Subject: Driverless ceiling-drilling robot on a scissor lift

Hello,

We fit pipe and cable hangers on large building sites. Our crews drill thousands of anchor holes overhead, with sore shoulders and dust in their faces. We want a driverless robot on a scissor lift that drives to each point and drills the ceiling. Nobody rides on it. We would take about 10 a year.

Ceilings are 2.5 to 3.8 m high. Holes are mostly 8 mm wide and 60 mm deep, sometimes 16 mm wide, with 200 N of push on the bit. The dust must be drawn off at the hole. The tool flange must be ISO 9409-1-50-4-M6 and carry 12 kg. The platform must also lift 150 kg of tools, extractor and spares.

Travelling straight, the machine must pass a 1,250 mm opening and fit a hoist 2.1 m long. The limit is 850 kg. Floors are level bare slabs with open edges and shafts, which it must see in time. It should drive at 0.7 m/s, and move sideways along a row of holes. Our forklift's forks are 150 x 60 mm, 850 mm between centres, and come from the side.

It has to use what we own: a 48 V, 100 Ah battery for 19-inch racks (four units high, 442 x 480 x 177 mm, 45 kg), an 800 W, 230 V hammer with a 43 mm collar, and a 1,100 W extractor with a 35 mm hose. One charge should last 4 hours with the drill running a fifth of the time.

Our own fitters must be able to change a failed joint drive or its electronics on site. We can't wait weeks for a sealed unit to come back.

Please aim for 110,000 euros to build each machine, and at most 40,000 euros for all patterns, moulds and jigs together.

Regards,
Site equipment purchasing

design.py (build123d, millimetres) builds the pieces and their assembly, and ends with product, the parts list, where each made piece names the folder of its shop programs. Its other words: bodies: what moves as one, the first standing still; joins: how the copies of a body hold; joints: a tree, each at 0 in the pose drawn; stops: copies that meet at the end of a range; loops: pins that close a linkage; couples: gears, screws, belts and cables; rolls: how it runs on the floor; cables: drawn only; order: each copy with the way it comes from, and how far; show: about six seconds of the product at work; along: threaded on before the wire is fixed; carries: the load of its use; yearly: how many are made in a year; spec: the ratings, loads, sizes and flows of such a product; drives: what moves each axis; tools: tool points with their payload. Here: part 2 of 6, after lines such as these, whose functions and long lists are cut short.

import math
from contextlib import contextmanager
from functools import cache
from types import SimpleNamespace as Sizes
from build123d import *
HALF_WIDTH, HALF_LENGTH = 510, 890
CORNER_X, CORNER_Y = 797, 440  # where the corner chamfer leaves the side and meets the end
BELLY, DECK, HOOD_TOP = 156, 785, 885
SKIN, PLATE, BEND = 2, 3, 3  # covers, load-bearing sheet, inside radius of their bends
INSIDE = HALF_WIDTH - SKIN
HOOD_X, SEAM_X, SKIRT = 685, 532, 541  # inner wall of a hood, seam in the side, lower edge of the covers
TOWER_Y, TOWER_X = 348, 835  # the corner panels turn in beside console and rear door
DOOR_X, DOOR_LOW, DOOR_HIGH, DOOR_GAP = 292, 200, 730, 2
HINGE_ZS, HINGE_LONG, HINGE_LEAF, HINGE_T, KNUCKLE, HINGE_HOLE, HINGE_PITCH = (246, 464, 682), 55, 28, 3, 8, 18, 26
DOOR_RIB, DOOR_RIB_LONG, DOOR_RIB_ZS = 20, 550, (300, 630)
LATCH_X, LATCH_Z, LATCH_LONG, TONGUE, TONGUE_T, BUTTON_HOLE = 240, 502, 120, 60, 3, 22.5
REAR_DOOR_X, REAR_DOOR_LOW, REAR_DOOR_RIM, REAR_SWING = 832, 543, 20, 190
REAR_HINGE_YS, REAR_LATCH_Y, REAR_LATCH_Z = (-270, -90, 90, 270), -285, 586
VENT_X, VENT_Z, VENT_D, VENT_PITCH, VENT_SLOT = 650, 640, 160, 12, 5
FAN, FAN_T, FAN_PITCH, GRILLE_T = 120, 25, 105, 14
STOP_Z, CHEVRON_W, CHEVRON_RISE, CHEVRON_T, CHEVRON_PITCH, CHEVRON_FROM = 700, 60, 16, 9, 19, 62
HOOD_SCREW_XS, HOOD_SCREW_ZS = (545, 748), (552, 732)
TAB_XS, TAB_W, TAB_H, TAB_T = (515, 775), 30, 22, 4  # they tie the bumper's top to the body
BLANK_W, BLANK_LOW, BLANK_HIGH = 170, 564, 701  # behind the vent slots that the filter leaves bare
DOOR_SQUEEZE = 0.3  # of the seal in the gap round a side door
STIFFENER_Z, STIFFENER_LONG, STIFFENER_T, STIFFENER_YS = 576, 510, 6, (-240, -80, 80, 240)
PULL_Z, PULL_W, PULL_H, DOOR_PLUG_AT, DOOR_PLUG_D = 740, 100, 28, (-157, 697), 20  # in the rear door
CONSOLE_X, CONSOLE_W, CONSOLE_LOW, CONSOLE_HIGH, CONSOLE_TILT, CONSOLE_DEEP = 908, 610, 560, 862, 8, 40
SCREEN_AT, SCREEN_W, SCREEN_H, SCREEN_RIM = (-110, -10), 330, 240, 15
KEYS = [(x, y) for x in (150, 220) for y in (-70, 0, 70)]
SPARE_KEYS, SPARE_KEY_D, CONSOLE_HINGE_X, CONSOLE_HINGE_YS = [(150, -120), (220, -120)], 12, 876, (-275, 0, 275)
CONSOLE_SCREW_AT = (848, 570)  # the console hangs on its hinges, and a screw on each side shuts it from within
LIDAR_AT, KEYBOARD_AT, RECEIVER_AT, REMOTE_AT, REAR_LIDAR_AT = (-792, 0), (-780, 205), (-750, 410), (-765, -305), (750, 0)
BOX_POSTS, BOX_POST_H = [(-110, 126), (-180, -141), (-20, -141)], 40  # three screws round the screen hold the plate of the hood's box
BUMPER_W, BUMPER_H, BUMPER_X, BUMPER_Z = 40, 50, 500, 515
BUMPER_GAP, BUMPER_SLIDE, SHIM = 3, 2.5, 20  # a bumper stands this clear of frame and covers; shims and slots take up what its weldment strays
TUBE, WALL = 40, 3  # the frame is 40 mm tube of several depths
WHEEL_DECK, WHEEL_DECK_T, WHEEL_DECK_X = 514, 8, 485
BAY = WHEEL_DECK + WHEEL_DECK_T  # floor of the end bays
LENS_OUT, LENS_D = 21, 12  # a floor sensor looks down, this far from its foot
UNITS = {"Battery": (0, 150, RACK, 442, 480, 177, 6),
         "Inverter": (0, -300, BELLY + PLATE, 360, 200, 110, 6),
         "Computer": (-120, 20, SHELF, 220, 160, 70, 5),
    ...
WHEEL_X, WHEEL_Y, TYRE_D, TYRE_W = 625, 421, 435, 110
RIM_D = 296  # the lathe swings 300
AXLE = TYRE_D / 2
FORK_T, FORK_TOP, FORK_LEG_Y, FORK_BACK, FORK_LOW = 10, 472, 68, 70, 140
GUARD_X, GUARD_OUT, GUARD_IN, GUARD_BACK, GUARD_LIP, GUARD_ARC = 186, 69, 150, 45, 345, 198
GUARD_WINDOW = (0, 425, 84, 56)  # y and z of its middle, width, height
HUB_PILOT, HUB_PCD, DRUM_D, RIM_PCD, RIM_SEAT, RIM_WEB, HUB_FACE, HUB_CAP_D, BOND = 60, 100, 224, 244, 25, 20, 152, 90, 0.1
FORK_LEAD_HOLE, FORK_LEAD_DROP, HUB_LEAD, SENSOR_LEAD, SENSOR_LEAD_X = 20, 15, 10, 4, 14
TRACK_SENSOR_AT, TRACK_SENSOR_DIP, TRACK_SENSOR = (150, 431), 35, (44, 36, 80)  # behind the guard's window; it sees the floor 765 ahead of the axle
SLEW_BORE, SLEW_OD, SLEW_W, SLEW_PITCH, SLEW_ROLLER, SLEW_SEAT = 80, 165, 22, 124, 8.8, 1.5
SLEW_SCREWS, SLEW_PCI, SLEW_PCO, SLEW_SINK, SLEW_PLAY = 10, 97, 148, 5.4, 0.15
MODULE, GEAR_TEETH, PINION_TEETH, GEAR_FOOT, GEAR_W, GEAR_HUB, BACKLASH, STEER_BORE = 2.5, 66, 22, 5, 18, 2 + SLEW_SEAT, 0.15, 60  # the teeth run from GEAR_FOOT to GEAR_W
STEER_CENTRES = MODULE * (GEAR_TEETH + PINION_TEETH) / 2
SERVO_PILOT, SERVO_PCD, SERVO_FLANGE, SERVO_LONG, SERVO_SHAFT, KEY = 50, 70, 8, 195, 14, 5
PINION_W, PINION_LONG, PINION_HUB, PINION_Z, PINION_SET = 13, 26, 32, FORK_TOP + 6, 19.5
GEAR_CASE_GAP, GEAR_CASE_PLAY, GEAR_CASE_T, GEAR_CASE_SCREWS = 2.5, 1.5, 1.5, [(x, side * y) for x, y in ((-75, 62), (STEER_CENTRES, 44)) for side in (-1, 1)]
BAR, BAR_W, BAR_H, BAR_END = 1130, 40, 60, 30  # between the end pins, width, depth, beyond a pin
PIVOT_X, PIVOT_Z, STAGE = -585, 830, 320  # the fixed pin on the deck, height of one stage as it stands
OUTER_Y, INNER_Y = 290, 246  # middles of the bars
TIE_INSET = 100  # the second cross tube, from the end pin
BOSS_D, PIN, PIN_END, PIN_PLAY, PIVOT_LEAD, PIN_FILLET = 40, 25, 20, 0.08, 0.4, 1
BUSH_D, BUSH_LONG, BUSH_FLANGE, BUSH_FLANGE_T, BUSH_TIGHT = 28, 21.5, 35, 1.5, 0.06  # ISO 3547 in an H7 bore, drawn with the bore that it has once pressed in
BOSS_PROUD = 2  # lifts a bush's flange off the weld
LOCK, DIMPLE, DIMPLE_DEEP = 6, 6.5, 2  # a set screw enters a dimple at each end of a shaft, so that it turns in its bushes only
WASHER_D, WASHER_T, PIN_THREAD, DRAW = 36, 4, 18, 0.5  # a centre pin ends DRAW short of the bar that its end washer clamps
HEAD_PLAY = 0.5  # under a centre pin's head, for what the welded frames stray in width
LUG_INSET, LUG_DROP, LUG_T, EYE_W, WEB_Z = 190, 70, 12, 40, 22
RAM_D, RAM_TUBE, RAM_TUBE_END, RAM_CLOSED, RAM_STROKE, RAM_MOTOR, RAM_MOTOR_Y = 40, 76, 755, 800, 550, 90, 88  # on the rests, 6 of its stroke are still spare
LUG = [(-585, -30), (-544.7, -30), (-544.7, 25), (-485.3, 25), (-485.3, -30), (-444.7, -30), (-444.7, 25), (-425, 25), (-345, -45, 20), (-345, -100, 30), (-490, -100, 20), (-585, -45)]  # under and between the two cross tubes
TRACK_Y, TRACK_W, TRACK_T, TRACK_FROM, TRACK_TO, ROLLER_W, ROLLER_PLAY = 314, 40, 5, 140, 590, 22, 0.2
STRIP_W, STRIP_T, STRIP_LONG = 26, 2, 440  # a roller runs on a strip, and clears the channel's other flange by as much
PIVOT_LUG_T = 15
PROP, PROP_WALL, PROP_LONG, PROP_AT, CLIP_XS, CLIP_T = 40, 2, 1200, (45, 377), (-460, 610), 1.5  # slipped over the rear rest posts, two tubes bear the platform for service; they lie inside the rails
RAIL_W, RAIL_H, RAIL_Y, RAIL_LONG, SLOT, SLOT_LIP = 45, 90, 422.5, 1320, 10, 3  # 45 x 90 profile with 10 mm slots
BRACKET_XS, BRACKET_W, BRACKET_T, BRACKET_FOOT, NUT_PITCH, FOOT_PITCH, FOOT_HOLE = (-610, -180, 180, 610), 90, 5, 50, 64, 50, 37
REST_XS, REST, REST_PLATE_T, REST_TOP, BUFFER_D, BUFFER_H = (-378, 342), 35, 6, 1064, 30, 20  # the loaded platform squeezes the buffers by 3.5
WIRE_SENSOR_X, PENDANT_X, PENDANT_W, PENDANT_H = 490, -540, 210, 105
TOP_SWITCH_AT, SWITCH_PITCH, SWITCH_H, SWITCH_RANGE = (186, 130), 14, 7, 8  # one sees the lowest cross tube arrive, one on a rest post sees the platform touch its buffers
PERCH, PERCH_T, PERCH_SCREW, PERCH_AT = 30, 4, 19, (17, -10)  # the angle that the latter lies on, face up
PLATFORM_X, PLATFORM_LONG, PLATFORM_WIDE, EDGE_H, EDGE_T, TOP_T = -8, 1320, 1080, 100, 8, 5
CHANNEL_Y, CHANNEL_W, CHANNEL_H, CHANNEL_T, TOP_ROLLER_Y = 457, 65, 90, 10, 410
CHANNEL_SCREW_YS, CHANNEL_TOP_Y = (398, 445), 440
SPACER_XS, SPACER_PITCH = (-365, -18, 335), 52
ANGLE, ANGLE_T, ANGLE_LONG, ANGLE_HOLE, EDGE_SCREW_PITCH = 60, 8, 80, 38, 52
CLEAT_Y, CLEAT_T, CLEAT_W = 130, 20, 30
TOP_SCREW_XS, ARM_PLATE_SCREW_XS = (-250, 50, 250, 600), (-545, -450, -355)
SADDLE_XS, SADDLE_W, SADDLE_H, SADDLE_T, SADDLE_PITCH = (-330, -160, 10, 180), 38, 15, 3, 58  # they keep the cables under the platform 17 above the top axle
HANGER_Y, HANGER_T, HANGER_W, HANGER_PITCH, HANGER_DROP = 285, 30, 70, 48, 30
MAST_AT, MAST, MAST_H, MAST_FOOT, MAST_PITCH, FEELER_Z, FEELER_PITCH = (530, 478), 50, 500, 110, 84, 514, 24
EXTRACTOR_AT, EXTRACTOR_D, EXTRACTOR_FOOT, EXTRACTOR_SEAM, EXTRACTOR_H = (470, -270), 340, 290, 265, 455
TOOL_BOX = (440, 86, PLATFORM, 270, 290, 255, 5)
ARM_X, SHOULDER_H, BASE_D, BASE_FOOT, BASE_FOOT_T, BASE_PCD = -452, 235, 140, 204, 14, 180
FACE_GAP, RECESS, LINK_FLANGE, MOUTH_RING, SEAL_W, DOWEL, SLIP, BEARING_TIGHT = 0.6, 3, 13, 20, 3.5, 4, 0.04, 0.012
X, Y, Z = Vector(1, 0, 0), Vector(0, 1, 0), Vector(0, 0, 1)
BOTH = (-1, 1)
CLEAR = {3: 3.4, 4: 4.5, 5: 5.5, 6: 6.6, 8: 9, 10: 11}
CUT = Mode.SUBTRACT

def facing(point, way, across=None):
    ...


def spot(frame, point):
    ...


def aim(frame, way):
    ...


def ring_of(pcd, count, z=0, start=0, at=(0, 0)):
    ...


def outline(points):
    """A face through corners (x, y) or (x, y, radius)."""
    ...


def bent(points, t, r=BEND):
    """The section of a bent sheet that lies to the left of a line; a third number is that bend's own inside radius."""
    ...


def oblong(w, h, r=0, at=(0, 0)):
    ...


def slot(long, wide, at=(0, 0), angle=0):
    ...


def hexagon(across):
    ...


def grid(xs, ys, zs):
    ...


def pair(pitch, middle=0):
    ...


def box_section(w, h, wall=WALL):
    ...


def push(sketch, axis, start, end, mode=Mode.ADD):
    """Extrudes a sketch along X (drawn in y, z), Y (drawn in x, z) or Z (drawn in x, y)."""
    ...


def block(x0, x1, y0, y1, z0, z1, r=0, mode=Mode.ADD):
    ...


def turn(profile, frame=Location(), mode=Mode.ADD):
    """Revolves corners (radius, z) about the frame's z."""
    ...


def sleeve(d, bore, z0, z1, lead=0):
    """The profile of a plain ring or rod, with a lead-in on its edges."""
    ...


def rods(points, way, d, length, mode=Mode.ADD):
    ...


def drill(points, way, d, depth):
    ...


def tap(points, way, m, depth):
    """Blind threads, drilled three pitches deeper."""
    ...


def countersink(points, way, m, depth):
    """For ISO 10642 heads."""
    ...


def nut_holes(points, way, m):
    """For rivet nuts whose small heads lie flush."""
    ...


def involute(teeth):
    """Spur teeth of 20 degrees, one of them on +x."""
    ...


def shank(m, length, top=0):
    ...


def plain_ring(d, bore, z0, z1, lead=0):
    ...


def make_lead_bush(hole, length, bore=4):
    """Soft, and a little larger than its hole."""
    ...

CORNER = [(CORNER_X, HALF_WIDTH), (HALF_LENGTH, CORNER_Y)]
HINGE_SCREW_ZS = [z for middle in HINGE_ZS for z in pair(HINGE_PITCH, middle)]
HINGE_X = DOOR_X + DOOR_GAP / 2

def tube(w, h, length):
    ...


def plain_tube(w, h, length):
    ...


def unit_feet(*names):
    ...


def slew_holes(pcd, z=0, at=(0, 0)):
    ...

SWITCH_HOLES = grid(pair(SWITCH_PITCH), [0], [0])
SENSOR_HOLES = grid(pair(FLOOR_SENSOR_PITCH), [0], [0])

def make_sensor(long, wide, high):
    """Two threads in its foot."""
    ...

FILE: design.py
def make_bumper_tab():
    """Stands on the bumper; z looks out of the body."""
    with BuildPart() as tab:
        push(outline([(-TAB_W / 2, 0), (TAB_W / 2, 0), (TAB_W / 2, TAB_H, 3), (-TAB_W / 2, TAB_H, 3)]), Z, 0, TAB_T)
        push(slot(CLEAR[5] + 2 * BUMPER_SLIDE, CLEAR[5], (0, HOOD_SCREW_ZS[0] - BUMPER_Z - BUMPER_H / 2)), Z, 0, TAB_T, CUT)
    return tab.part


# Hoods, drawn at the +x end

HOOD_UNDER = HOOD_TOP - SKIN
CHAMFER = facing(((CORNER_X + HALF_LENGTH) / 2, (HALF_WIDTH + CORNER_Y) / 2, STOP_Z), (HALF_WIDTH - CORNER_Y, HALF_LENGTH - CORNER_X, 0), (CORNER_X - HALF_LENGTH, HALF_WIDTH - CORNER_Y, 0))
CONSOLE_Z = (CONSOLE_LOW + CONSOLE_HIGH) / 2
CONSOLE = facing((CONSOLE_X - SKIN - CONSOLE_DEEP, 0, CONSOLE_Z), (math.cos(math.radians(CONSOLE_TILT)), 0, math.sin(math.radians(CONSOLE_TILT))), Y)
FAN_HOLES = grid(pair(FAN_PITCH), pair(FAN_PITCH), [0])
SCREEN_HOLES = grid(pair(SCREEN_W - SCREEN_RIM), pair(SCREEN_H - 80), [0])
LIDAR_HOLES, RECEIVER_HOLES = grid(pair(44), [0], [0]), grid(pair(90), [0], [0])
REAR_PIN = Vector(REAR_DOOR_X + KNUCKLE / 2, 0, HOOD_TOP + KNUCKLE / 2)
REAR_SCREW_YS = [y for middle in REAR_HINGE_YS for y in pair(HINGE_PITCH, middle)]
CONSOLE_SCREW_YS = [y for middle in CONSOLE_HINGE_YS for y in pair(HINGE_PITCH, middle)]
HOOD_CABLE_HOLE = 16


def chevron(way, k):
    v, t = CHEVRON_FROM + k * CHEVRON_PITCH, CHEVRON_T
    half = CHEVRON_W / 2
    return outline([(x, way * y) for x, y in ((-half, v), (0, v + CHEVRON_RISE), (half, v), (half, v + t), (0, v + t + CHEVRON_RISE), (-half, v + t))])


@cache
def make_left_corner_panel():
    with BuildPart() as panel:
        push(bent([(TOWER_X, TOWER_Y), (HALF_LENGTH, TOWER_Y), *CORNER[::-1], (SEAM_X, HALF_WIDTH)], SKIN), Z, SKIRT, HOOD_UNDER)
        block(SEAM_X, HOOD_X, INSIDE, HALF_WIDTH, DECK, HOOD_TOP, mode=CUT)
        for k in range(-6, 7):
            half = math.sqrt(VENT_D ** 2 / 4 - (k * VENT_PITCH) ** 2)
            beside_screw = abs(abs(k * VENT_PITCH) - FAN_PITCH / 2) < VENT_PITCH
            push(oblong(FAN_PITCH - 15 if beside_screw else round(2 * half), VENT_SLOT, VENT_SLOT / 2, (VENT_X, VENT_Z + k * VENT_PITCH)), Y, INSIDE, HALF_WIDTH, CUT)
        drill([(VENT_X + x, INSIDE, VENT_Z + z) for x, z, _ in FAN_HOLES], Y, CLEAR[4], SKIN)
        drill(grid(HOOD_SCREW_XS, [INSIDE], HOOD_SCREW_ZS) + [(TAB_XS[1], INSIDE, HOOD_SCREW_ZS[0])], Y, 6.5, SKIN)
        drill([CHAMFER.position], -aim(CHAMFER, Z), BUTTON_HOLE, SKIN)
        nut_holes([(CONSOLE_SCREW_AT[0], TOWER_Y, CONSOLE_SCREW_AT[1])], Y, 4)
        extrude([CHAMFER * chevron(way, k) for way in BOTH for k in range(4)], amount=SKIN, dir=-aim(CHAMFER, Z), mode=CUT)
    return panel.part


def make_right_corner_panel():
    return mirror(make_left_corner_panel(), Plane.XZ)


def hood_top(middle_x):
    """The top and, bent down from it, the wall toward the deck."""
    half = [(HOOD_X + SKIN + BEND, HALF_WIDTH), *CORNER, (HALF_LENGTH, TOWER_Y), (middle_x, TOWER_Y)]
    push(outline(half + [(x, -y) for x, y in half[::-1]]), Z, HOOD_UNDER, HOOD_TOP)
    push(bent([(HOOD_X + 20, HOOD_TOP), (HOOD_X, HOOD_TOP), (HOOD_X, DECK)], SKIN), Y, 0.5 - INSIDE, INSIDE - 0.5)


def on_front_hood(at, holes):
    return [(-at[0] + x, -at[1] + y, HOOD_UNDER) for x, y, _ in holes]


def make_front_hood_top():
    with BuildPart() as top:
        hood_top(CONSOLE_HINGE_X - 0.5)
        nut_holes(grid([CONSOLE_HINGE_X - HINGE_HOLE], CONSOLE_SCREW_YS, [HOOD_TOP]), -Z, 4)
        drill(on_front_hood(LIDAR_AT, LIDAR_HOLES) + on_front_hood(RECEIVER_AT, RECEIVER_HOLES), Z, CLEAR[4], SKIN)
        drill(on_front_hood(LIDAR_AT, [(0, 0, 0)]) + on_front_hood(RECEIVER_AT, [(0, 0, 0)]), Z, HOOD_CABLE_HOLE, SKIN)
    return top.part


def make_rear_hood_top():
    with BuildPart() as top:
        hood_top(REAR_DOOR_X - 0.5)
        nut_holes(grid([REAR_PIN.X - HINGE_HOLE], REAR_SCREW_YS, [HOOD_TOP]), -Z, 4)
        drill(shifted(LIDAR_HOLES, REAR_LIDAR_AT, HOOD_UNDER), Z, CLEAR[4], SKIN)
        drill([(*REAR_LIDAR_AT, HOOD_UNDER)], Z, HOOD_CABLE_HOLE, SKIN)
    return top.part


def make_console_bezel():
    with BuildPart() as bezel:
        push(bent([(TOWER_X, -TOWER_Y), (CONSOLE_X, -TOWER_Y), (CONSOLE_X, TOWER_Y), (TOWER_X, TOWER_Y)], SKIN), Z, SKIRT, HOOD_UNDER)
        push(oblong(CONSOLE_W, CONSOLE_HIGH - CONSOLE_LOW, 4, (0, CONSOLE_Z)), X, CONSOLE_X - SKIN, CONSOLE_X, CUT)
        drill([(CONSOLE_SCREW_AT[0], -TOWER_Y, CONSOLE_SCREW_AT[1])], Y, CLEAR[4], 2 * TOWER_Y)
    return bezel.part


def make_console_top():
    with BuildPart() as top:
        block(CONSOLE_HINGE_X + 0.5, CONSOLE_X, *pair(2 * TOWER_Y - 1), HOOD_UNDER, HOOD_TOP, BEND)
        nut_holes(grid([CONSOLE_HINGE_X + HINGE_HOLE], CONSOLE_SCREW_YS, [HOOD_TOP]), -Z, 4)
    return top.part


def make_console_panel():
    half = (CONSOLE_HIGH - CONSOLE_LOW) / 2 + 3
    front, lean = CONSOLE_X - SKIN, half * math.tan(math.radians(CONSOLE_TILT))
    back = -aim(CONSOLE, Z)
    with BuildPart() as panel:
        push(bent([(front, CONSOLE_Z - half), (front - CONSOLE_DEEP + lean, CONSOLE_Z - half), (front - CONSOLE_DEEP - lean, CONSOLE_Z + half), (front, CONSOLE_Z + half)], SKIN), Y, SKIN + BEND - TOWER_Y, TOWER_Y - SKIN - BEND)
        extrude(CONSOLE * oblong(SCREEN_W - 2 * SCREEN_RIM, SCREEN_H - 2 * SCREEN_RIM, 2, SCREEN_AT), amount=SKIN, dir=back, mode=CUT)
        drill([spot(CONSOLE * Pos(*SCREEN_AT), p) for p in SCREEN_HOLES], back, CLEAR[4], SKIN)
        drill([spot(CONSOLE, (*key, 0)) for key in KEYS], back, BUTTON_HOLE, SKIN)
        drill([spot(CONSOLE, (*key, 0)) for key in SPARE_KEYS], back, SPARE_KEY_D, SKIN)
        drill([spot(CONSOLE, (*post, 0)) for post in BOX_POSTS], back, CLEAR[4], SKIN)
    return panel.part


def make_box_post():
    with BuildPart() as post:
        push(hexagon(7), Z, 0, BOX_POST_H)
        drill([(0, 0, 0)], Z, 4, 10)
        drill([(0, 0, BOX_POST_H)], -Z, 4, 10)
    return post.part


def make_box_plate():
    """Bridges the back of the screen; the box lies on z = 0."""
    x, y = UNITS["Hood box"][:2]
    with BuildPart() as plate:
        push(outline([(x - 95, -150, 8), (x + 105, -150, 8), (x + 95, y + 35, 8), (x + 15, 136, 8), (x - 15, 136, 8), (x - 95, y + 35, 8)]), Z, 0, SKIN)
        push(oblong(150, 135, 15, (x, -55)), Z, 0, SKIN, CUT)
        drill(shifted(BOX_POSTS, (0, 0)), Z, CLEAR[4], SKIN)
        nut_holes(unit_feet("Hood box"), Z, 4)
    return plate.part


def make_vent_blank():
    """All air goes through the filter; z = 0 is the middle of the fan's face."""
    with BuildPart() as blank:
        push(oblong(BLANK_W, BLANK_HIGH - BLANK_LOW, 3, (0, (BLANK_LOW + BLANK_HIGH) / 2 - VENT_Z)), Z, 0, SKIN)
        drill([(0, 0, 0)], Z, FAN - 6, SKIN)
        drill(FAN_HOLES, Z, CLEAR[4], SKIN)
    return blank.part


def make_screen_case():
    with BuildPart() as case:
        push(oblong(SCREEN_W, SCREEN_H, 6), Z, 0, 10)
        push(oblong(SCREEN_W - 2 * SCREEN_RIM - 1, SCREEN_H - 2 * SCREEN_RIM - 1, 3), Z, -30, 0)
        push(oblong(SCREEN_W - 56, SCREEN_H - 56), Z, 7, 10, CUT)
        drill(SCREEN_HOLES, Z, 4, 8)
    return case.part


def make_screen_glass():
    with BuildPart() as glass:
        push(oblong(SCREEN_W - 56, SCREEN_H - 56), Z, 7, 9)
    return glass.part


def make_push_button():
    with BuildPart() as button:
        turn([(0, -32), (10, -32), (10, -14), (11, -14), (11, 0), (14.5, 0), (14.5, 8), (13, 10), (11, 10), (11, 9), (10.5, 9), (10.5, 12), (0, 12)])
    return button.part


def make_stop_body():
    with BuildPart() as body:
        turn([(0, -47), (10.5, -47), (10.5, -13), (11, -13), (11, 0), (14.75, 0), (14.75, 11), (0, 11)])
    return body.part


def make_stop_head():
    with BuildPart() as head:
        turn([(0, 11), (9, 11), (9, 20), (20, 22), (20, 39, 7), (0, 39)])
    return head.part


def make_stop_guard():
    with BuildPart() as guard:
        push(oblong(68, 84, 16), Z, 0, 30)
        push(oblong(60, 76, 12), Z, PLATE, 30, CUT)
        for side in BOTH:
            push(oblong(36, 40, 8, (0, 32)), X, side * 28, side * 36, CUT)
        drill([(0, 0, 0)], Z, BUTTON_HOLE, PLATE)
    return guard.part


def make_lamp():
    with BuildPart() as lamp:
        push(oblong(CHEVRON_W + 8, 4 * CHEVRON_PITCH + CHEVRON_RISE, 3), Z, -8, 0)
    return lamp.part


def make_fan():
    with BuildPart() as fan:
        push(oblong(FAN, FAN, 6), Z, 0, FAN_T)
        drill([(0, 0, 0)], Z, FAN - 4, FAN_T)
        rods([(0, 0, 0)], Z, 44, FAN_T - 2)
        for turned in (0, 90):
            push(Rot(0, 0, turned) * oblong(FAN - 2, 5), Z, 0, 3)
        for k in range(7):
            add(Rot(0, 0, k * 360 / 7) * Pos(38, 0, 13) * Rot(30, 0, 0) * Pos(-18, -14, -0.75) * Solid.make_box(35, 28, 1.5))
        drill(FAN_HOLES, Z, CLEAR[4], FAN_T)
    return fan.part


def make_grille():
    with BuildPart() as grille:
        push(oblong(FAN, FAN, 6), Z, 0, GRILLE_T)
        for k in range(-5, 6):
            push(oblong(FAN - (30 if abs(k) == 5 else 12), 4, 0, (0, 10 * k)), Z, 0, GRILLE_T, CUT)
        drill(FAN_HOLES, Z, 4, 11)
    return grille.part


def make_lidar_body():
    with BuildPart() as body:
        turn([(0, 0), (46, 0), (46, 20), (44, 22), (10, 22), (10, 58), (44, 58), (44, 74, 4), (0, 74)])
        drill(LIDAR_HOLES, Z, 4, 10)
    return body.part


def make_lidar_window():
    return plain_ring(87, 20, 22, 58)


def make_receiver():
    with BuildPart() as case:
        push(oblong(130, 56, 14, (0, 28)), Y, -28, 28)
        block(-60, 60, -28, 28, 0, 14)
        drill(RECEIVER_HOLES, Z, 4, 10)
    return case.part


def make_keyboard():
    with BuildPart() as keyboard:
        push(oblong(130, 280, 8), Z, 0, 12)
        extrude([Pos(0, 0, 12) * oblong(19, 19, 0, (23 * i, 22.5 * j - 11.25)) for i in range(-2, 3) for j in range(-5, 7)], amount=3, dir=Z)
    return keyboard.part


REMOTE_SOCKETS = [(28, -96, 68), (22, -84, 26)]


def make_remote_case():
    with BuildPart() as case:
        loft([oblong(100, 130, 22), Pos(0, 0, 45) * oblong(124, 176, 26), Pos(0, 0, 85) * oblong(130, 190, 28)], ruled=True)
        rods(REMOTE_SOCKETS, Y, 26, 30)
    return case.part


def make_remote_cap():
    """On the sockets for cable and charger."""
    with BuildPart() as cap:
        turn([(0, 0), (11, 0), (11, 12, 3), (0, 12)])
    return cap.part


def make_remote_top():
    """The console of the remote: two sticks and a stop button inside a guard."""
    with BuildPart() as top:
        push(oblong(134, 194, 30), Z, 85, 150)
        push(oblong(114, 174, 20), Z, 108, 150, CUT)
        for axis, w in ((X, 120), (Y, 70)):
            push(oblong(w, 22, 10, (0, 127)), axis, -100, 100, CUT)
        for y in pair(90):
            turn([(0, 108), (17, 108), (6, 122), (6, 134), (10, 138), (10, 152, 5), (0, 152)], Pos(0, y))
        turn([(0, 108), (9, 108), (9, 124), (15, 126), (15, 138, 5), (0, 138)], Pos(-25, 0))
    return top.part


STRAP_W, STRAP_T = 40, 3
# From one end of the remote over the hood's edge, down the console and back: a point, and the way that the webbing faces there
STRAP = [((-780, -406.5, 985), (0, -1, 0)), ((-815, -430, 955), (-0.4, -1, 0.2)), ((-868, -482, 900), (-0.6, -0.8, 0.3)), ((-898, -478, 810), (-0.8, -0.6, 0)), ((-924, -410, 705), (-1, -0.3, 0)),
         ((-926, -300, 668), (-1, 0, 0)), ((-926, -190, 680), (-1, 0, 0)), ((-926, -150, 755), (-1, 0, 0)), ((-926, -200, 865), (-1, 0, 0.1)), ((-892, -185, 928), (-0.6, 0.3, 0.7)),
         ((-835, -188, 962), (-0.3, 0.9, 0.3)), ((-780, -203.7, 985), (0, 1, 0))]


def make_strap():
    points = [Vector(p) - Vector(*REMOTE_AT, HOOD_TOP) for p, _ in STRAP]
    line, count, sections = Edge.make_spline(points), 48, []
    for k in range(count + 1):
        here, along = line @ (k / count), line % (k / count)
        looks = sum((Vector(way) * math.exp(-((here - p).length / 70) ** 2) for p, (_, way) in zip(points, STRAP)), Vector())
        sections.append((facing(here, along, along.cross(looks)) * oblong(STRAP_W, STRAP_T)).outer_wire())
    return Solid.make_loft(sections)


# Doors

def make_side_door():
    with BuildPart() as door:
        push(oblong(2 * (DOOR_X - DOOR_GAP), DOOR_HIGH - DOOR_LOW - 2 * DOOR_GAP, 2, (0, (DOOR_LOW + DOOR_HIGH) / 2)), Z, 0, SKIN)
        nut_holes(grid([HINGE_HOLE - HINGE_X], HINGE_SCREW_ZS, [SKIN]), -Z, 4)
        drill([(LATCH_X, LATCH_Z, 0)], Z, BUTTON_HOLE, SKIN)
    return door.part


def make_door_rib():
    with BuildPart() as rib:
        push(box_section(DOOR_RIB, DOOR_RIB, SKIN), X, *pair(DOOR_RIB_LONG))
    return rib.part


def make_door_seal():
    """Lines the opening, and the door's edge presses into it; its bulb is drawn solid"""
    middle, less = (0, (DOOR_LOW + DOOR_HIGH) / 2), DOOR_GAP + DOOR_SQUEEZE
    with BuildPart() as seal:
        push(oblong(2 * DOOR_X, DOOR_HIGH - DOOR_LOW, 2, middle), Z, 0, SKIN)
        push(oblong(2 * (DOOR_X - less), DOOR_HIGH - DOOR_LOW - 2 * less, 2, middle), Z, 0, SKIN, CUT)
    return seal.part


def make_rear_door():
    half, back = TOWER_Y - DOOR_GAP, REAR_DOOR_X - REAR_DOOR_RIM
    with BuildPart() as door:
        push(bent([(back, -half), (REAR_DOOR_X, -half), (REAR_DOOR_X, half), (back, half)], SKIN), Z, REAR_DOOR_LOW, HOOD_UNDER - 1)
        nut_holes(grid([REAR_DOOR_X], REAR_SCREW_YS, [REAR_PIN.Z - HINGE_HOLE]), -X, 4)
        drill([(REAR_DOOR_X, REAR_LATCH_Y, REAR_LATCH_Z)], -X, BUTTON_HOLE, SKIN)
        drill(grid([REAR_DOOR_X], STIFFENER_YS, [STIFFENER_Z]), -X, CLEAR[4], SKIN)
        drill([(REAR_DOOR_X, *DOOR_PLUG_AT)], -X, DOOR_PLUG_D, SKIN)
        push(oblong(PULL_W, PULL_H, 4, (0, PULL_Z)), X, REAR_DOOR_X - SKIN, REAR_DOOR_X, CUT)
    return door.part


def make_door_stiffener():
    with BuildPart() as bar:
        block(*pair(STIFFENER_LONG), *pair(DOOR_RIB), -STIFFENER_T, 0)
        drill(grid(STIFFENER_YS, [0], [0]), -Z, 4, STIFFENER_T)
    return bar.part


def make_door_pull():
    with BuildPart() as pull:
        push(oblong(PULL_W + 10, PULL_H + 8, 6), Z, 0, 2)
        push(oblong(PULL_W - 0.2, PULL_H - 0.2, 4), Z, -16, 0)
        push(outline([(side * y, z) for side in BOTH for y, z in ((PULL_H / 2 + 0.5, -SKIN), (PULL_H / 2 - 0.1, -7))[::side]]), X, -15, 15)  # its two barbs
        push(oblong(PULL_W - 3, PULL_H - 3, 2), Z, -14.5, 2, CUT)
    return pull.part


def hinge_holes(side):
    return grid([side * HINGE_HOLE], [KNUCKLE / 2 - HINGE_T], pair(HINGE_PITCH))


def hinge_leaf(side):
    """The pin is z, and the leaves lie on y = half a knuckle."""
    r = KNUCKLE / 2
    push(oblong(HINGE_LEAF - r - 0.3, HINGE_LONG, 2, (side * (HINGE_LEAF + r + 0.3) / 2, 0)), Y, r - HINGE_T, r)
    drill(hinge_holes(side), Y, CLEAR[4], HINGE_T)
    for z0, z1 in ((-10, 10),) if side > 0 else ((-HINGE_LONG / 2, -10.2), (10.2, HINGE_LONG / 2)):
        rods([(0, 0, z0)], Z, KNUCKLE, z1 - z0)
        block(0, side * (r + 2.5), r - HINGE_T, r, z0, z1)


def make_fixed_leaf(opening=0):
    with BuildPart() as leaf:
        hinge_leaf(-1)
        rods([(0, 0, -HINGE_LONG / 2)], Z, 4, HINGE_LONG)
        if opening:
            stop = [tuple(spot(Rot(0, 0, opening - 180), (s, KNUCKLE / 2 - HINGE_T, 0)))[:2] for s in (5, 10)]
            for side in BOTH:
                push(outline([*stop, (-8, 1), (-2, 0)]), Z, side * 12, side * 24)
    return leaf.part


def make_moving_leaf():
    with BuildPart() as leaf:
        hinge_leaf(1)
        drill([(0, 0, -HINGE_LONG / 2)], Z, 4.1, HINGE_LONG)
    return leaf.part


LATCH_DEEP = SKIN + TUBE + 0.5  # the tongue goes behind a tube of the frame


def make_latch_body():
    with BuildPart() as body:
        push(oblong(28, LATCH_LONG, 13, (0, 16 - LATCH_LONG / 2)), Z, 0, 4)
        turn([(5.05, 4), (11, 4), (11, -14), (9, -14), (9, 0.2 - LATCH_DEEP), (5.05, 0.2 - LATCH_DEEP)])
        drill([(0, 0, 0)], Z, 10.1, 4)
    return body.part


def make_latch_handle():
    with BuildPart() as handle:
        push(oblong(20, LATCH_LONG - 10, 9, (0, 16 - LATCH_LONG / 2)), Z, 4.2, 13)
        rods([(0, 0, -LATCH_DEEP)], Z, 10, LATCH_DEEP + 5)
        push(oblong(7, 7), Z, 0.3 - LATCH_DEEP - TONGUE_T, -LATCH_DEEP)
        drill([(0, 0, -LATCH_DEEP - TONGUE_T)], Z, 4, 12)
    return handle.part


def make_latch_tongue():
    with BuildPart() as tongue:
        push(oblong(TONGUE + 10, 19, 9, (TONGUE / 2 - 5, 0)), Z, -LATCH_DEEP - TONGUE_T, -LATCH_DEEP)
        push(oblong(7.1, 7.1), Z, -LATCH_DEEP - TONGUE_T, -LATCH_DEEP, CUT)
    return tongue.part


# Wheel units: the steering axis is z, +y looks out of the robot's side, and the guard lies to +x

SLEW_Z = WHEEL_DECK + SLEW_SEAT - SLEW_W
FORK_UNDER, GUARD_INSIDE = FORK_TOP - FORK_T, GUARD_X - PLATE
HUB_HOLES = ring_of(HUB_PCD, 6, -FORK_LEG_Y)
RIM_HOLES = ring_of(RIM_PCD, 8, RIM_SEAT)
SERVO_HOLES = ring_of(SERVO_PCD, 4, 0, 45)


def make_slew_outer_ring():
    p, h, c = SLEW_PITCH / 2 + 0.25, SLEW_ROLLER / math.sqrt(2), SLEW_W / 2
    with BuildPart() as ring:
        turn([(p, 0), (SLEW_OD / 2, 0), (SLEW_OD / 2, SLEW_W), (p, SLEW_W), (p, c + h), (p + h, c), (p, c - h)])
        drill(slew_holes(SLEW_PCO), Z, CLEAR[5], SLEW_W)
        drill(slew_holes(SLEW_PCO), Z, 9.5, SLEW_SINK)
    return ring.part


def make_slew_inner_ring():
    p, h, c = SLEW_PITCH / 2, SLEW_ROLLER / math.sqrt(2), SLEW_W / 2
    with BuildPart() as ring:
        turn([(SLEW_BORE / 2, 0.5), (SLEW_BORE / 2 + 0.5, 0), (p - 0.25, 0), (p - 0.25, c - h), (p, c - h), (p + h, c), (p, c + h), (p - 0.25, c + h), (p - 0.25, SLEW_W), (SLEW_BORE / 2, SLEW_W)])
        drill(slew_holes(SLEW_PCI), Z, 5, SLEW_W)
    return ring.part


def gear_blank(d):
    """Its hub touches the inner ring only."""
    top, pilot, hub = GEAR_W + GEAR_HUB, (SLEW_BORE - SLIP) / 2, SLEW_PITCH / 2 - 6
    return [(STEER_BORE / 2, 0), (hub, 0), (hub, GEAR_FOOT), (d / 2, GEAR_FOOT), (d / 2, GEAR_W), (hub, GEAR_W), (hub, top), (pilot, top), (pilot, top + 3.5), (pilot - 0.5, top + 4), (STEER_BORE / 2, top + 4)]


def make_steering_gear():
    with BuildPart() as gear:
        push(involute(GEAR_TEETH), Z, GEAR_FOOT, GEAR_W)
        drill([(0, 0, 0)], Z, STEER_BORE, GEAR_W)
        turn(gear_blank(SLEW_PITCH))
        drill(slew_holes(SLEW_PCI), Z, CLEAR[5], GEAR_W + GEAR_HUB)
    return gear.part

def make_steering_grommet():
    """It grips the hub motor's cable and the track sensor's lead."""
    with BuildPart() as grommet:
        add(make_lead_bush(STEER_BORE, 10, HUB_LEAD))
        drill([(SENSOR_LEAD_X, 0, 0)], -Z, SENSOR_LEAD, 10)
    return grommet.part


KEY_TOP = SERVO_SHAFT / 2 + 2


def make_pinion():
    with BuildPart() as pinion:
        push(involute(PINION_TEETH), Z, 0, PINION_W)
        rods([(0, 0, 0)], Z, PINION_HUB, PINION_LONG)
        drill([(0, 0, 0)], Z, SERVO_SHAFT, PINION_LONG)
        block(0, KEY_TOP + 0.3, -KEY / 2, KEY / 2, 0, PINION_LONG, mode=CUT)
        drill([(PINION_HUB / 2, 0, PINION_SET)], -X, 5, PINION_HUB / 2 - KEY_TOP)
    return pinion.part


def make_gear_case():
    """Hangs under the wheel deck and keeps fingers and grit off both gears; z = 0 is its top."""
    low = FORK_TOP + GEAR_CASE_GAP - WHEEL_DECK
    large, small = (MODULE * (teeth + 2) + 2 * GEAR_CASE_PLAY for teeth in (GEAR_TEETH, PINION_TEETH))
    with BuildPart() as case:
        rods([(0, 0, low)], Z, large + 2 * GEAR_CASE_T, -low)
        rods([(STEER_CENTRES, 0, low)], Z, small + 2 * GEAR_CASE_T, -low)
        rods(shifted(GEAR_CASE_SCREWS, (0, 0), -PLATE), Z, 30, PLATE)
        drill([(0, 0, low)], Z, large, -low)
        drill([(STEER_CENTRES, 0, low + GEAR_CASE_T)], Z, small, -low)
        drill(shifted(GEAR_CASE_SCREWS, (0, 0), -PLATE), Z, CLEAR[5], PLATE)
        drill(shifted(SERVO_HOLES, (STEER_CENTRES, 0)), -Z, 9, 2)  # clears the tips of the motor's screws
    return case.part


def make_servo_case():
    with BuildPart() as case:
        push(oblong(64, 64, 6), Z, 0, SERVO_FLANGE)
        turn([(0, -5), (SERVO_PILOT / 2, -5), (SERVO_PILOT / 2, 0), (29, 0), (29, 75), (27, 75), (27, 80), (29, 80), (29, SERVO_LONG - 30), (27, SERVO_LONG - 30), (27, SERVO_LONG, 3), (0, SERVO_LONG)])
        drill(SERVO_HOLES, Z, CLEAR[5], SERVO_FLANGE)
        turn([(0, -5), (8.55, -5), (8.55, 10), (12.05, 10), (12.05, 30.1), (0, 30.1)], mode=CUT)
    return case.part


def make_servo_shaft():
    end, shoulder = PINION_Z + 2 - BAY, PINION_Z + PINION_LONG - BAY
    with BuildPart() as shaft:
        turn([(0, end), (SERVO_SHAFT / 2 - 0.6, end), (SERVO_SHAFT / 2 - 0.01, end + 0.6), (SERVO_SHAFT / 2 - 0.01, shoulder), (8.5, shoulder), (8.5, 10.1), (12, 10.1), (12, 30), (0, 30)])
        push(oblong(KEY - 0.02, 22, 2.4, (0, end + 12.5)), X, 0, KEY_TOP)
    return shaft.part


def make_fork_top():
    edge = GUARD_OUT - PLATE
    with BuildPart() as plate:
        push(outline([(-FORK_BACK, -FORK_LEG_Y - FORK_T - 6), (110, -FORK_LEG_Y - FORK_T - 6, 20), (GUARD_INSIDE - 25, -GUARD_IN), (GUARD_INSIDE, -GUARD_IN), (GUARD_INSIDE, edge, BEND + 1), (-FORK_BACK, edge, 30)]), Z, 0, FORK_T)
        drill([(0, 0, 0)], Z, STEER_BORE, FORK_T)
        drill(slew_holes(SLEW_PCI), Z, CLEAR[5], FORK_T)
        push(oblong(80, 90, 15, (115, -4)), Z, 0, FORK_T, CUT)
    return plate.part


def track_sensor_frame(hand=1):
    """Its foot stands on the fork's leg, and the lens in its side looks out through the guard's window."""
    (x, z), dip = TRACK_SENSOR_AT, math.radians(TRACK_SENSOR_DIP)
    return facing((hand * x, -FORK_LEG_Y, z), Y, (math.sin(dip), 0, hand * math.cos(dip)))


def make_track_sensor():
    with BuildPart() as sensor:
        add(make_sensor(*TRACK_SENSOR))
        drill([(0, TRACK_SENSOR[1] / 2, FORK_LEG_Y)], -Y, LENS_D, 1)
    return sensor.part


def make_fork_leg():
    with BuildPart() as plate:
        push(outline([(-FORK_BACK, FORK_LOW, 60), (GUARD_INSIDE, FORK_LOW), (GUARD_INSIDE, FORK_UNDER), (-FORK_BACK, FORK_UNDER)]), Z, 0, FORK_T)
        drill([(0, AXLE, 0)], Z, HUB_PILOT + 0.3, FORK_T)
        drill(ring_of(HUB_PCD, 6, 0, 0, (0, AXLE)), Z, CLEAR[8], FORK_T)
        drill([(0, FORK_UNDER - FORK_LEAD_DROP, 0)], Z, FORK_LEAD_HOLE, FORK_T)
        push(oblong(70, 220, 20, (115, (FORK_LOW + FORK_UNDER) / 2 - 5)), Z, 0, FORK_T, CUT)
        drill([(p.X, p.Z, 0) for p in (spot(track_sensor_frame(), hole) for hole in SENSOR_HOLES)], Z, CLEAR[4], FORK_T)
    return plate.part


@cache
def make_left_guard():
    y, z, w, h = GUARD_WINDOW
    with BuildPart() as guard:
        push(bent([(GUARD_X, -GUARD_IN), (GUARD_X, GUARD_OUT), (-GUARD_BACK, GUARD_OUT)], PLATE), Z, FORK_LOW, FORK_TOP)
        block(-GUARD_BACK, GUARD_X, -FORK_LEG_Y, GUARD_OUT, FORK_LOW, GUARD_LIP, mode=CUT)
        drill([(0, 0, AXLE)], Y, 2 * GUARD_ARC, GUARD_OUT)
        push(oblong(w, h, 3, (y, z)), X, GUARD_INSIDE, GUARD_X, CUT)
    return guard.part


def make_right_guard():
    return mirror(make_left_guard(), Plane.YZ)


def make_hub_stator():
    """z is the axle, 0 the middle of the tyre."""
    seat = -FORK_LEG_Y
    with BuildPart() as stator:
        turn([(0, seat - 6), (HUB_PILOT / 2 - 0.5, seat - 6), (HUB_PILOT / 2, seat - 5.5), (HUB_PILOT / 2, seat), (62, seat), (62, seat + 17), (40, seat + 17), (40, -36), (95, -36), (95, 30), (0, 30)])
        drill(HUB_HOLES, Z, 8, 15)
    return stator.part


def make_hub_drum():
    r, face = DRUM_D / 2, TYRE_W / 2
    with BuildPart() as drum:
        turn([(40.05, -48), (r, -48, 3), (r, RIM_SEAT - 10), (RIM_PCD / 2 + 9, RIM_SEAT - 10), (RIM_PCD / 2 + 9, RIM_SEAT), (r, RIM_SEAT), (r, face + 3, 5), (HUB_FACE / 2 + 6, face + 6), (HUB_FACE / 2, face + 16, 4), (0, face + 16),
              (0, 30.1), (95.1, 30.1), (95.1, -36.1), (40.05, -36.1)])
        drill(RIM_HOLES, -Z, CLEAR[6], 10)
        rods(ring_of(HUB_FACE + 34, 1, face, 225), Z, 14, 8)  # oil plug
        push(Pos(ring_of(HUB_FACE + 34, 1, 0, 225)[0]) * hexagon(6), Z, face + 4, face + 8, CUT)
    return drum.part


def make_hub_cap():
    face = TYRE_W / 2 + 16
    with BuildPart() as cap:
        turn([(0, face), (HUB_CAP_D / 2, face), (HUB_CAP_D / 2, face + 8, 3), (24, face + 8), (24, face + 3), (0, face + 3)])
        push(hexagon(24), Z, face + 3, face + 14)
        drill([(0, 0, face + 6)], Z, 12, 8)
        rods(ring_of(HUB_CAP_D - 22, 6, face + 8), Z, 9, 2)  # screw heads
        drill(ring_of(HUB_CAP_D - 22, 6, face + 8), Z, 4, 2)
    return cap.part


def rim_profile():
    r, bore, half = RIM_D / 2, (DRUM_D + 0.1) / 2, TYRE_W / 2 - 3
    return [(bore, RIM_SEAT), (r - 8, RIM_SEAT), (r - 6, -half), (r - 1, -half), (r, 1 - half), (r, half), (r - 6, half), (r - 13, RIM_SEAT + RIM_WEB), (bore, RIM_SEAT + RIM_WEB)]


def make_rim():
    with BuildPart() as rim:
        turn(rim_profile())
        tap(RIM_HOLES, Z, 6, 12)
    return rim.part


def make_tyre():
    half, bore = TYRE_W / 2, RIM_D / 2 + BOND
    with BuildPart() as tyre:
        turn([(bore, 3 - half), (bore + 8, -half), (TYRE_D / 2, -half, 14), (TYRE_D / 2, half, 14), (bore + 8, half), (bore, half - 3)])
    return tyre.part


# Lift: a bar lies along x about its middle pin

BAR_PINS = (-BAR / 2, 0, BAR / 2)
OUTER_IN, OUTER_OUT = pair(BAR_W, OUTER_Y)
INNER_IN, INNER_OUT = pair(BAR_W, INNER_Y)
RAIL_OUT, RAIL_TOP = RAIL_Y + RAIL_W / 2, DECK + RAIL_H
LUG_PIN = Vector(LUG_INSET - BAR / 2, 0, -LUG_DROP)
LUG_OUT = EYE_W / 2 + 0.5 + LUG_T
JOURNAL, EYE = PIN - PIN_PLAY, PIN + 0.7  # the eyes that a shaft only passes
BUSH_OUT, LOCK_TIP = BOSS_PROUD + BUSH_FLANGE_T, JOURNAL / 2 - DIMPLE_DEEP
TRACK_X, BASE_ROLLER_Y = (TRACK_FROM + TRACK_TO) / 2, TRACK_Y + 2
NUT_HOLES = grid(pair(NUT_PITCH), [0], [0])


def make_bar():
    with BuildPart() as bar:
        tube(BAR_W, BAR_H, BAR + 2 * BAR_END)
        drill(grid(BAR_PINS, [-BAR_W / 2], [0]), Y, BOSS_D, BAR_W)
    return bar.part


def make_tie():
    return plain_tube(BAR_W, BAR_H, 2 * INNER_IN)


def make_tie_web():
    """Four of them close two cross tubes into a box, which takes the actuator's moment in torsion."""
    with BuildPart() as web:
        push(oblong(TIE_INSET - BAR_W, INNER_IN - LUG_OUT), Z, -PLATE / 2, PLATE / 2)
    return web.part


def make_bush_boss():
    """The wide chamfer clears the radius under the bush's flange."""
    long = BAR_W + BOSS_PROUD
    with BuildPart() as boss:
        turn(sleeve(BOSS_D - 0.1, BUSH_D, 0, long, 0.5))
        turn([(0, long - 1.5), (BUSH_D / 2, long - 1.5), (BUSH_D / 2 + 1.5, long), (0, long)], mode=CUT)
    return boss.part


def make_pin_boss():
    with BuildPart() as boss:
        turn(sleeve(BOSS_D - 0.1, PIN_END, 0, BAR_W, 0.5))
        for z, way in ((0, Z), (BAR_W, -Z)):
            turn([(0, 0), (PIN_END / 2 + PIN_FILLET, 0), (PIN_END / 2, PIN_FILLET), (0, PIN_FILLET)], facing((0, 0, z), way), CUT)  # clears the pin's fillet
    return boss.part


def make_end_boss():
    """Its set screw lies along +x, and is reached through the open end of the bar."""
    with BuildPart() as boss:
        turn(sleeve(BOSS_D - 0.1, PIN, 0, BAR_W, 0.5))
        drill([(0, 0, BAR_W / 2)], X, LOCK, BOSS_D / 2)
    return boss.part


def make_bush():
    r, end = (BUSH_D + BUSH_TIGHT) / 2, BUSH_FLANGE_T - BUSH_LONG
    with BuildPart() as bush:
        turn([(PIN / 2, end), (r - 0.5, end), (r, end + 0.5), (r, 0), (BUSH_FLANGE / 2, 0), (BUSH_FLANGE / 2, BUSH_FLANGE_T), (PIN / 2, BUSH_FLANGE_T)])
    return bush.part


def make_lug():
    with BuildPart() as lug:
        push(outline([(p[0] - LUG_PIN.X, p[1] - LUG_PIN.Z, *p[2:]) for p in LUG]), Z, -LUG_T / 2, LUG_T / 2)
        drill([(0, 0, -LUG_T / 2)], Z, PIN, LUG_T)
        drill([(0, 0, 0)], -Y, LOCK, BOSS_D)
    return lug.part


def centre_pin_profile():
    """An outer bar is clamped against its shoulder."""
    r, head, tip = (PIN_END - PIN_PLAY) / 2, INNER_IN - HEAD_PLAY, OUTER_OUT - DRAW
    return [(0, head - WASHER_T), (WASHER_D / 2, head - WASHER_T), (WASHER_D / 2, head), (JOURNAL / 2, head), (JOURNAL / 2, OUTER_IN - 0.3), (JOURNAL / 2 - 0.3, OUTER_IN), (r, OUTER_IN, PIN_FILLET), (r, tip - 1), (r - 1, tip), (0, tip)]


def make_centre_pin():
    with BuildPart() as pin:
        turn(centre_pin_profile())
        tap([(0, 0, OUTER_OUT - DRAW)], -Z, 8, PIN_THREAD)
    return pin.part


def plain_shaft(half, lock=0, lead=1):
    """The end washers seat on its ends; its dimples look along +x, lock from its middle."""
    with BuildPart() as shaft:
        turn(sleeve(JOURNAL, 0, -half, half, lead))
        for side in BOTH:
            tap([(0, 0, side * half)], -Z * side, 8, PIN_THREAD)
        if lock:
            drill(grid([LOCK_TIP], [0], pair(2 * lock)), X, DIMPLE, DIMPLE_DEEP)
    return shaft.part


STAGE_LOCK, BASE_LOCK, RAM_LOCK = OUTER_Y, TRACK_Y + PIVOT_LUG_T / 2, LUG_OUT - LUG_T / 2


def make_stage_shaft():
    return plain_shaft(OUTER_OUT, STAGE_LOCK)


def make_base_pivot():
    return plain_shaft(RAIL_OUT + BRACKET_T, BASE_LOCK)


def make_platform_pivot():
    return plain_shaft(PLATFORM_WIDE / 2, HANGER_Y, PIVOT_LEAD)


def make_base_axle():
    return plain_shaft(BASE_ROLLER_Y + ROLLER_W + ROLLER_PLAY)


def make_top_axle():
    return plain_shaft(TOP_ROLLER_Y + ROLLER_W + ROLLER_PLAY)


def make_ram_pin():
    return plain_shaft(LUG_OUT, RAM_LOCK, PIVOT_LEAD)


def make_end_washer():
    return plain_ring(WASHER_D, CLEAR[8], 0, WASHER_T)


def roller(track, start, y):
    """Its hub keeps it at its distance from the bar."""
    r, bore = track / 2 - STRIP_T - ROLLER_PLAY, PIN / 2 + 0.1
    start += BUSH_OUT + ROLLER_PLAY
    with BuildPart() as wheel:
        turn([(bore, start - y), (BOSS_D / 2, start - y), (BOSS_D / 2, 0), (r - 2, 0), (r, 2), (r, ROLLER_W - 2), (r - 2, ROLLER_W), (bore, ROLLER_W)])
    return wheel.part


def make_base_roller():
    return roller(RAIL_H - 2 * TRACK_T, INNER_OUT, BASE_ROLLER_Y)


def make_top_roller():
    return roller(CHANNEL_H - 2 * CHANNEL_T, OUTER_OUT, TOP_ROLLER_Y)


def channel(w, h, t):
    """Its back is at y = 0, and it opens to -y."""
    return outline([(0, -h / 2), (0, h / 2), (-w, h / 2), (-w, h / 2 - t), (-t, h / 2 - t), (-t, t - h / 2), (-w, t - h / 2), (-w, -h / 2)])


def make_track():
    with BuildPart() as track:
        push(channel(TRACK_W, RAIL_H, TRACK_T), X, *pair(TRACK_TO - TRACK_FROM))
    return track.part


def make_running_strip():
    with BuildPart() as strip:
        block(*pair(STRIP_LONG), *pair(STRIP_W), 0, STRIP_T)
    return strip.part


def make_service_prop():
    with BuildPart() as prop:
        push(box_section(PROP, PROP, PROP_WALL), X, *pair(PROP_LONG))
    return prop.part


def make_prop_clip():
    """Its jaws stand a little closer than the tube is wide."""
    half = PROP / 2 - 0.1
    with BuildPart() as clip:
        push(oblong(2 * (half + CLIP_T), 30, 1, (0, 15)), X, -15, 15)
        push(oblong(2 * half, 30, 0, (0, 15 + CLIP_T)), X, -15, 15, CUT)
    return clip.part


def make_pivot_lug():
    with BuildPart() as lug:
        push(outline([(-60, DECK - PIVOT_Z), (60, DECK - PIVOT_Z), (20, 32, 20), (-20, 32, 20)]), Z, 0, PIVOT_LUG_T)
        drill([(0, 0, 0)], Z, PIN, PIVOT_LUG_T)
        drill([(0, 0, PIVOT_LUG_T / 2)], Y, LOCK, BOSS_D)
    return lug.part


RAM_NUT, RAM_BORE, RAM_FLOOR, RAM_HEAD = 40, 60, 145, 200  # the ball nut ends the stroke at the top


def make_ram_barrel():
    """z runs from the lower eye to the rod."""
    with BuildPart() as barrel:
        push(outline([(-26, -26, 25), (26, -26, 25), (26, RAM_FLOOR - 5), (-26, RAM_FLOOR - 5)]), Y, -EYE_W / 2, EYE_W / 2)
        push(oblong(RAM_TUBE + 8, RAM_MOTOR_Y + RAM_MOTOR, 38, (0, RAM_MOTOR_Y / 2)), Z, RAM_FLOOR - 10, RAM_HEAD)
        turn([(0, RAM_HEAD), (RAM_TUBE / 2, RAM_HEAD), (RAM_TUBE / 2, RAM_TUBE_END - 6), (RAM_TUBE / 2 - 6, RAM_TUBE_END), (0, RAM_TUBE_END)])
        turn([(0, RAM_HEAD), (RAM_MOTOR / 2 - 3, RAM_HEAD), (RAM_MOTOR / 2 - 3, RAM_HEAD + 240, 8), (0, RAM_HEAD + 240)], Pos(0, RAM_MOTOR_Y))
        for z in (RAM_TUBE_END - 190, RAM_TUBE_END - 70):
            turn(sleeve(RAM_TUBE + 5, 0, z, z + 14, 1))  # bands of the end-of-stroke switches
        drill([(0, 0, RAM_FLOOR)], Z, RAM_BORE + 0.2, RAM_STROKE + RAM_NUT)
        drill([(0, 0, RAM_FLOOR)], Z, RAM_D + 0.1, RAM_TUBE_END)
        drill([(0, -EYE_W / 2, 0)], Y, PIN, EYE_W)
    return barrel.part


def make_ram_rod():
    """z runs out through its eye, which is the origin."""
    with BuildPart() as rod:
        push(outline([(-26, -36), (26, -36), (26, 26, 25), (-26, 26, 25)]), Y, -EYE_W / 2, EYE_W / 2)
        rods([(0, 0, RAM_FLOOR - RAM_CLOSED)], Z, RAM_BORE, RAM_NUT)
        rods([(0, 0, RAM_FLOOR - RAM_CLOSED)], Z, RAM_D, RAM_CLOSED - RAM_FLOOR - 36)
        drill([(0, -EYE_W / 2, 0)], Y, PIN, EYE_W)
    return rod.part


def rail_section():
    """The outline and the chambers of the 45 x 90 profile."""
    groove = [(-SLOT / 2, 0), (-SLOT / 2, SLOT_LIP), (-9, SLOT_LIP), (-9, 9), (-SLOT / 2, 12), (SLOT / 2, 12), (9, 9), (9, SLOT_LIP), (SLOT / 2, SLOT_LIP), (SLOT / 2, 0)]
    w, h = RAIL_W / 2, RAIL_H / 2
    half = [(2 - w, -h), *((u, v - h) for u, v in groove), (w - 2, -h), (w, 2 - h), *((w - v, middle + u) for middle in pair(RAIL_W) for u, v in groove), (w, h - 2)]
    square = lambda y, z, a, b: [(y - a, z - b), (y + a, z - b), (y + a, z + b), (y - a, z + b)]
    chambers = [square(0, 0, w - 3, 10.5), *(square(0, z, 5, 5) for z in pair(RAIL_W)), *(square(i * (w - 6.5), j * (h - 6.5), 4, 4) for i in BOTH for j in BOTH)]
    return half + [(-y, -z) for y, z in half], chambers


def make_rail():
    edge, chambers = rail_section()
    with BuildPart() as rail:
        push(Face(outline(edge).outer_wire(), [outline(c).outer_wire() for c in chambers]), X, -RAIL_LONG / 2, RAIL_LONG / 2)
        drill([(PIVOT_X, -RAIL_W / 2, 0)], Y, EYE, RAIL_W)
    return rail.part


def make_slot_nut():
    with BuildPart() as nut:
        block(-NUT_PITCH / 2 - 9, NUT_PITCH / 2 + 9, -8, 8, -5, 0, 1)
        drill(NUT_HOLES, -Z, 6, 5)
    return nut.part


def angle(w, h, t):
    up = math.copysign(t, h)
    return outline([(0, 0), (w, 0), (w, up), (t, up), (t, h), (0, h)])


def rail_bracket(pivot=0):
    """Its corner lies along x; the foot points to +y."""
    with BuildPart() as bracket:
        push(angle(BRACKET_FOOT, RAIL_H, BRACKET_T), X, -BRACKET_W / 2, BRACKET_W / 2)
        drill(grid(pair(NUT_PITCH), [0], pair(RAIL_W, RAIL_H / 2)), Y, CLEAR[6], BRACKET_T)
        drill(grid(pair(FOOT_PITCH), [FOOT_HOLE], [0]), Z, CLEAR[6], BRACKET_T)
        if pivot:
            drill([(pivot * (PIVOT_X - BRACKET_XS[0]), 0, PIVOT_Z - DECK)], Y, EYE, BRACKET_T)
    return bracket.part


def make_rail_bracket():
    return rail_bracket()


def make_left_pivot_bracket():
    return rail_bracket(-1)


def make_right_pivot_bracket():
    return rail_bracket(1)


def make_rest_plate():
    with BuildPart() as plate:
        push(oblong(NUT_PITCH + 20, RAIL_W, 3), Z, 0, REST_PLATE_T)
        drill(NUT_HOLES, Z, CLEAR[6], REST_PLATE_T)
        countersink([(0, 0, 0)], Z, 6, REST_PLATE_T)
    return plate.part


PERCH_Z = REST_TOP + BUFFER_H - SWITCH_RANGE - SWITCH_H  # the seat of the switch
PERCH_HOLES, PERCH_TURN = grid([0], pair(SWITCH_PITCH), [-PERCH_SCREW]), Rot(-90, 0, 0)


def make_switch_bracket():
    """Its corner lies along z; the leg along y hangs on the post, and the switch lies on the one along x."""
    with BuildPart() as bracket:
        push(angle(PERCH, PERCH, PERCH_T), Z, *pair(REST))
        drill([spot(PERCH_TURN.inverse(), p) for p in PERCH_HOLES], X, CLEAR[3], PERCH_T)
        drill([spot(PERCH_TURN.inverse(), p) for p in shifted(SWITCH_HOLES, PERCH_AT)], Y, 3, PERCH_T)
    return bracket.part


def make_rest_post(switch=False):
    high = REST_TOP - RAIL_TOP - REST_PLATE_T
    with BuildPart() as post:
        push(oblong(REST, REST), Z, 0, high)
        tap([(0, 0, 0)], Z, 6, 16)
        tap([(0, 0, high)], -Z, 8, 22)
        if switch:
            tap(grid([REST / 2], pair(SWITCH_PITCH), [high + PERCH_Z - PERCH_SCREW - REST_TOP]), -X, 3, 8)
    return post.part


def make_switch_post():
    return make_rest_post(switch=True)


def make_buffer():
    with BuildPart() as buffer:
        turn([*shank(8, 20), (BUFFER_D / 2, 0), (BUFFER_D / 2, BUFFER_H, 2), (0, BUFFER_H)])
    return buffer.part


def make_wire_sensor():
    with BuildPart() as sensor:
        push(oblong(NUT_PITCH + 20, RAIL_W, 3), Z, 0, REST_PLATE_T)
        push(oblong(48, 70, 10, (0, 38)), Y, -RAIL_W / 2, RAIL_W / 2)
        rods([(0, 0, 70)], Z, 14, 35)
        rods([(0, -RAIL_W / 2 - 40, 42)], Y, 44, 41)
        drill(NUT_HOLES, Z, CLEAR[6], REST_PLATE_T)
    return sensor.part


def make_pendant_rest():
    with BuildPart() as rest:
        push(bent([(-RAIL_W / 2, 0), (RAIL_W / 2, 0), (RAIL_W / 2, PENDANT_H)], PLATE), X, -PENDANT_W / 2, PENDANT_W / 2)
        drill(NUT_HOLES, Z, CLEAR[6], PLATE)
    return rest.part


def make_end_switch():
    """It senses through its top; the lead leaves at +y."""
    with BuildPart() as switch:
        block(-11, 11, -26, 6, 0, SWITCH_H, 1)
        drill(SWITCH_HOLES, Z, CLEAR[3], SWITCH_H)
        drill(shifted(SWITCH_HOLES, (0, 0), 3.5), Z, 6, 3.5)
    return switch.part


def make_cable_tie():
    """Round a bar and the cables on it; its head is left out"""
    w, h, t = BAR_W / 2, BAR_H / 2, 1.2
    loop = lambda out: outline([(-w - out, -h - out, 4.5 + out), (w + out, -h - out, 4.5 + out), (w + out, h + 14 + out, 9 + out), (-w - out, h + 14 + out, 9 + out)])
    with BuildPart() as tie:
        push(loop(t), X, -2.4, 2.4)
        push(loop(0), X, -2.4, 2.4, CUT)
    return tie.part


# Platform: z = 0 is the height of its pins

EDGE_X, EDGE_Y = pair(PLATFORM_LONG - 2 * EDGE_T, PLATFORM_X), PLATFORM_WIDE / 2 - EDGE_T  # inside the edge plates
UNDER = EDGE_H / 2 - TOP_T
EDGE_ZS = pair(EDGE_SCREW_PITCH)
SPACER_POINTS = [(x, z) for middle in SPACER_XS for x in pair(SPACER_PITCH, middle) for z in EDGE_ZS]
CORNER_SCREW_XS = (EDGE_X[0] + ANGLE_HOLE, EDGE_X[1] - ANGLE_HOLE)
CHANNEL_END_POINTS = [(y, z) for y in CHANNEL_SCREW_YS for z in pair(CHANNEL_H - CHANNEL_T)]
CLEAT_XS = (EDGE_X[0] + CLEAT_T / 2, EDGE_X[1] - CLEAT_T / 2)
HANGER_POINTS = grid(pair(HANGER_PITCH, PIVOT_X), pair(2 * HANGER_Y), [0])
ARM_PLATE_POINTS = grid(ARM_PLATE_SCREW_XS, pair(2 * CHANNEL_TOP_Y), [0])
BASE_HOLES = ring_of(BASE_PCD, 4, 0, 45)
MAST_HOLES, FEELER_HOLES = grid(pair(MAST_PITCH), [0], [0]), grid(pair(FEELER_PITCH), [0], [0])
EXTRACTOR_HOLES, BEACON_HOLES = ring_of(EXTRACTOR_FOOT - 40, 3, 0, 90), ring_of(44, 3)
TOOL_BOX_HOLES = grid(pair(TOOL_BOX[3] - 50), pair(TOOL_BOX[4] - 50), [0])
PLATFORM_CABLES_AT = (255, 90)
SADDLE_HOLES = grid([0], pair(SADDLE_PITCH), [0])
SADDLE_POINTS = grid(SADDLE_XS, pair(SADDLE_PITCH, PLATFORM_CABLES_AT[1]), [0])


def shifted(points, at, z=0):
    return [(at[0] + p[0], at[1] + p[1], z) for p in points]
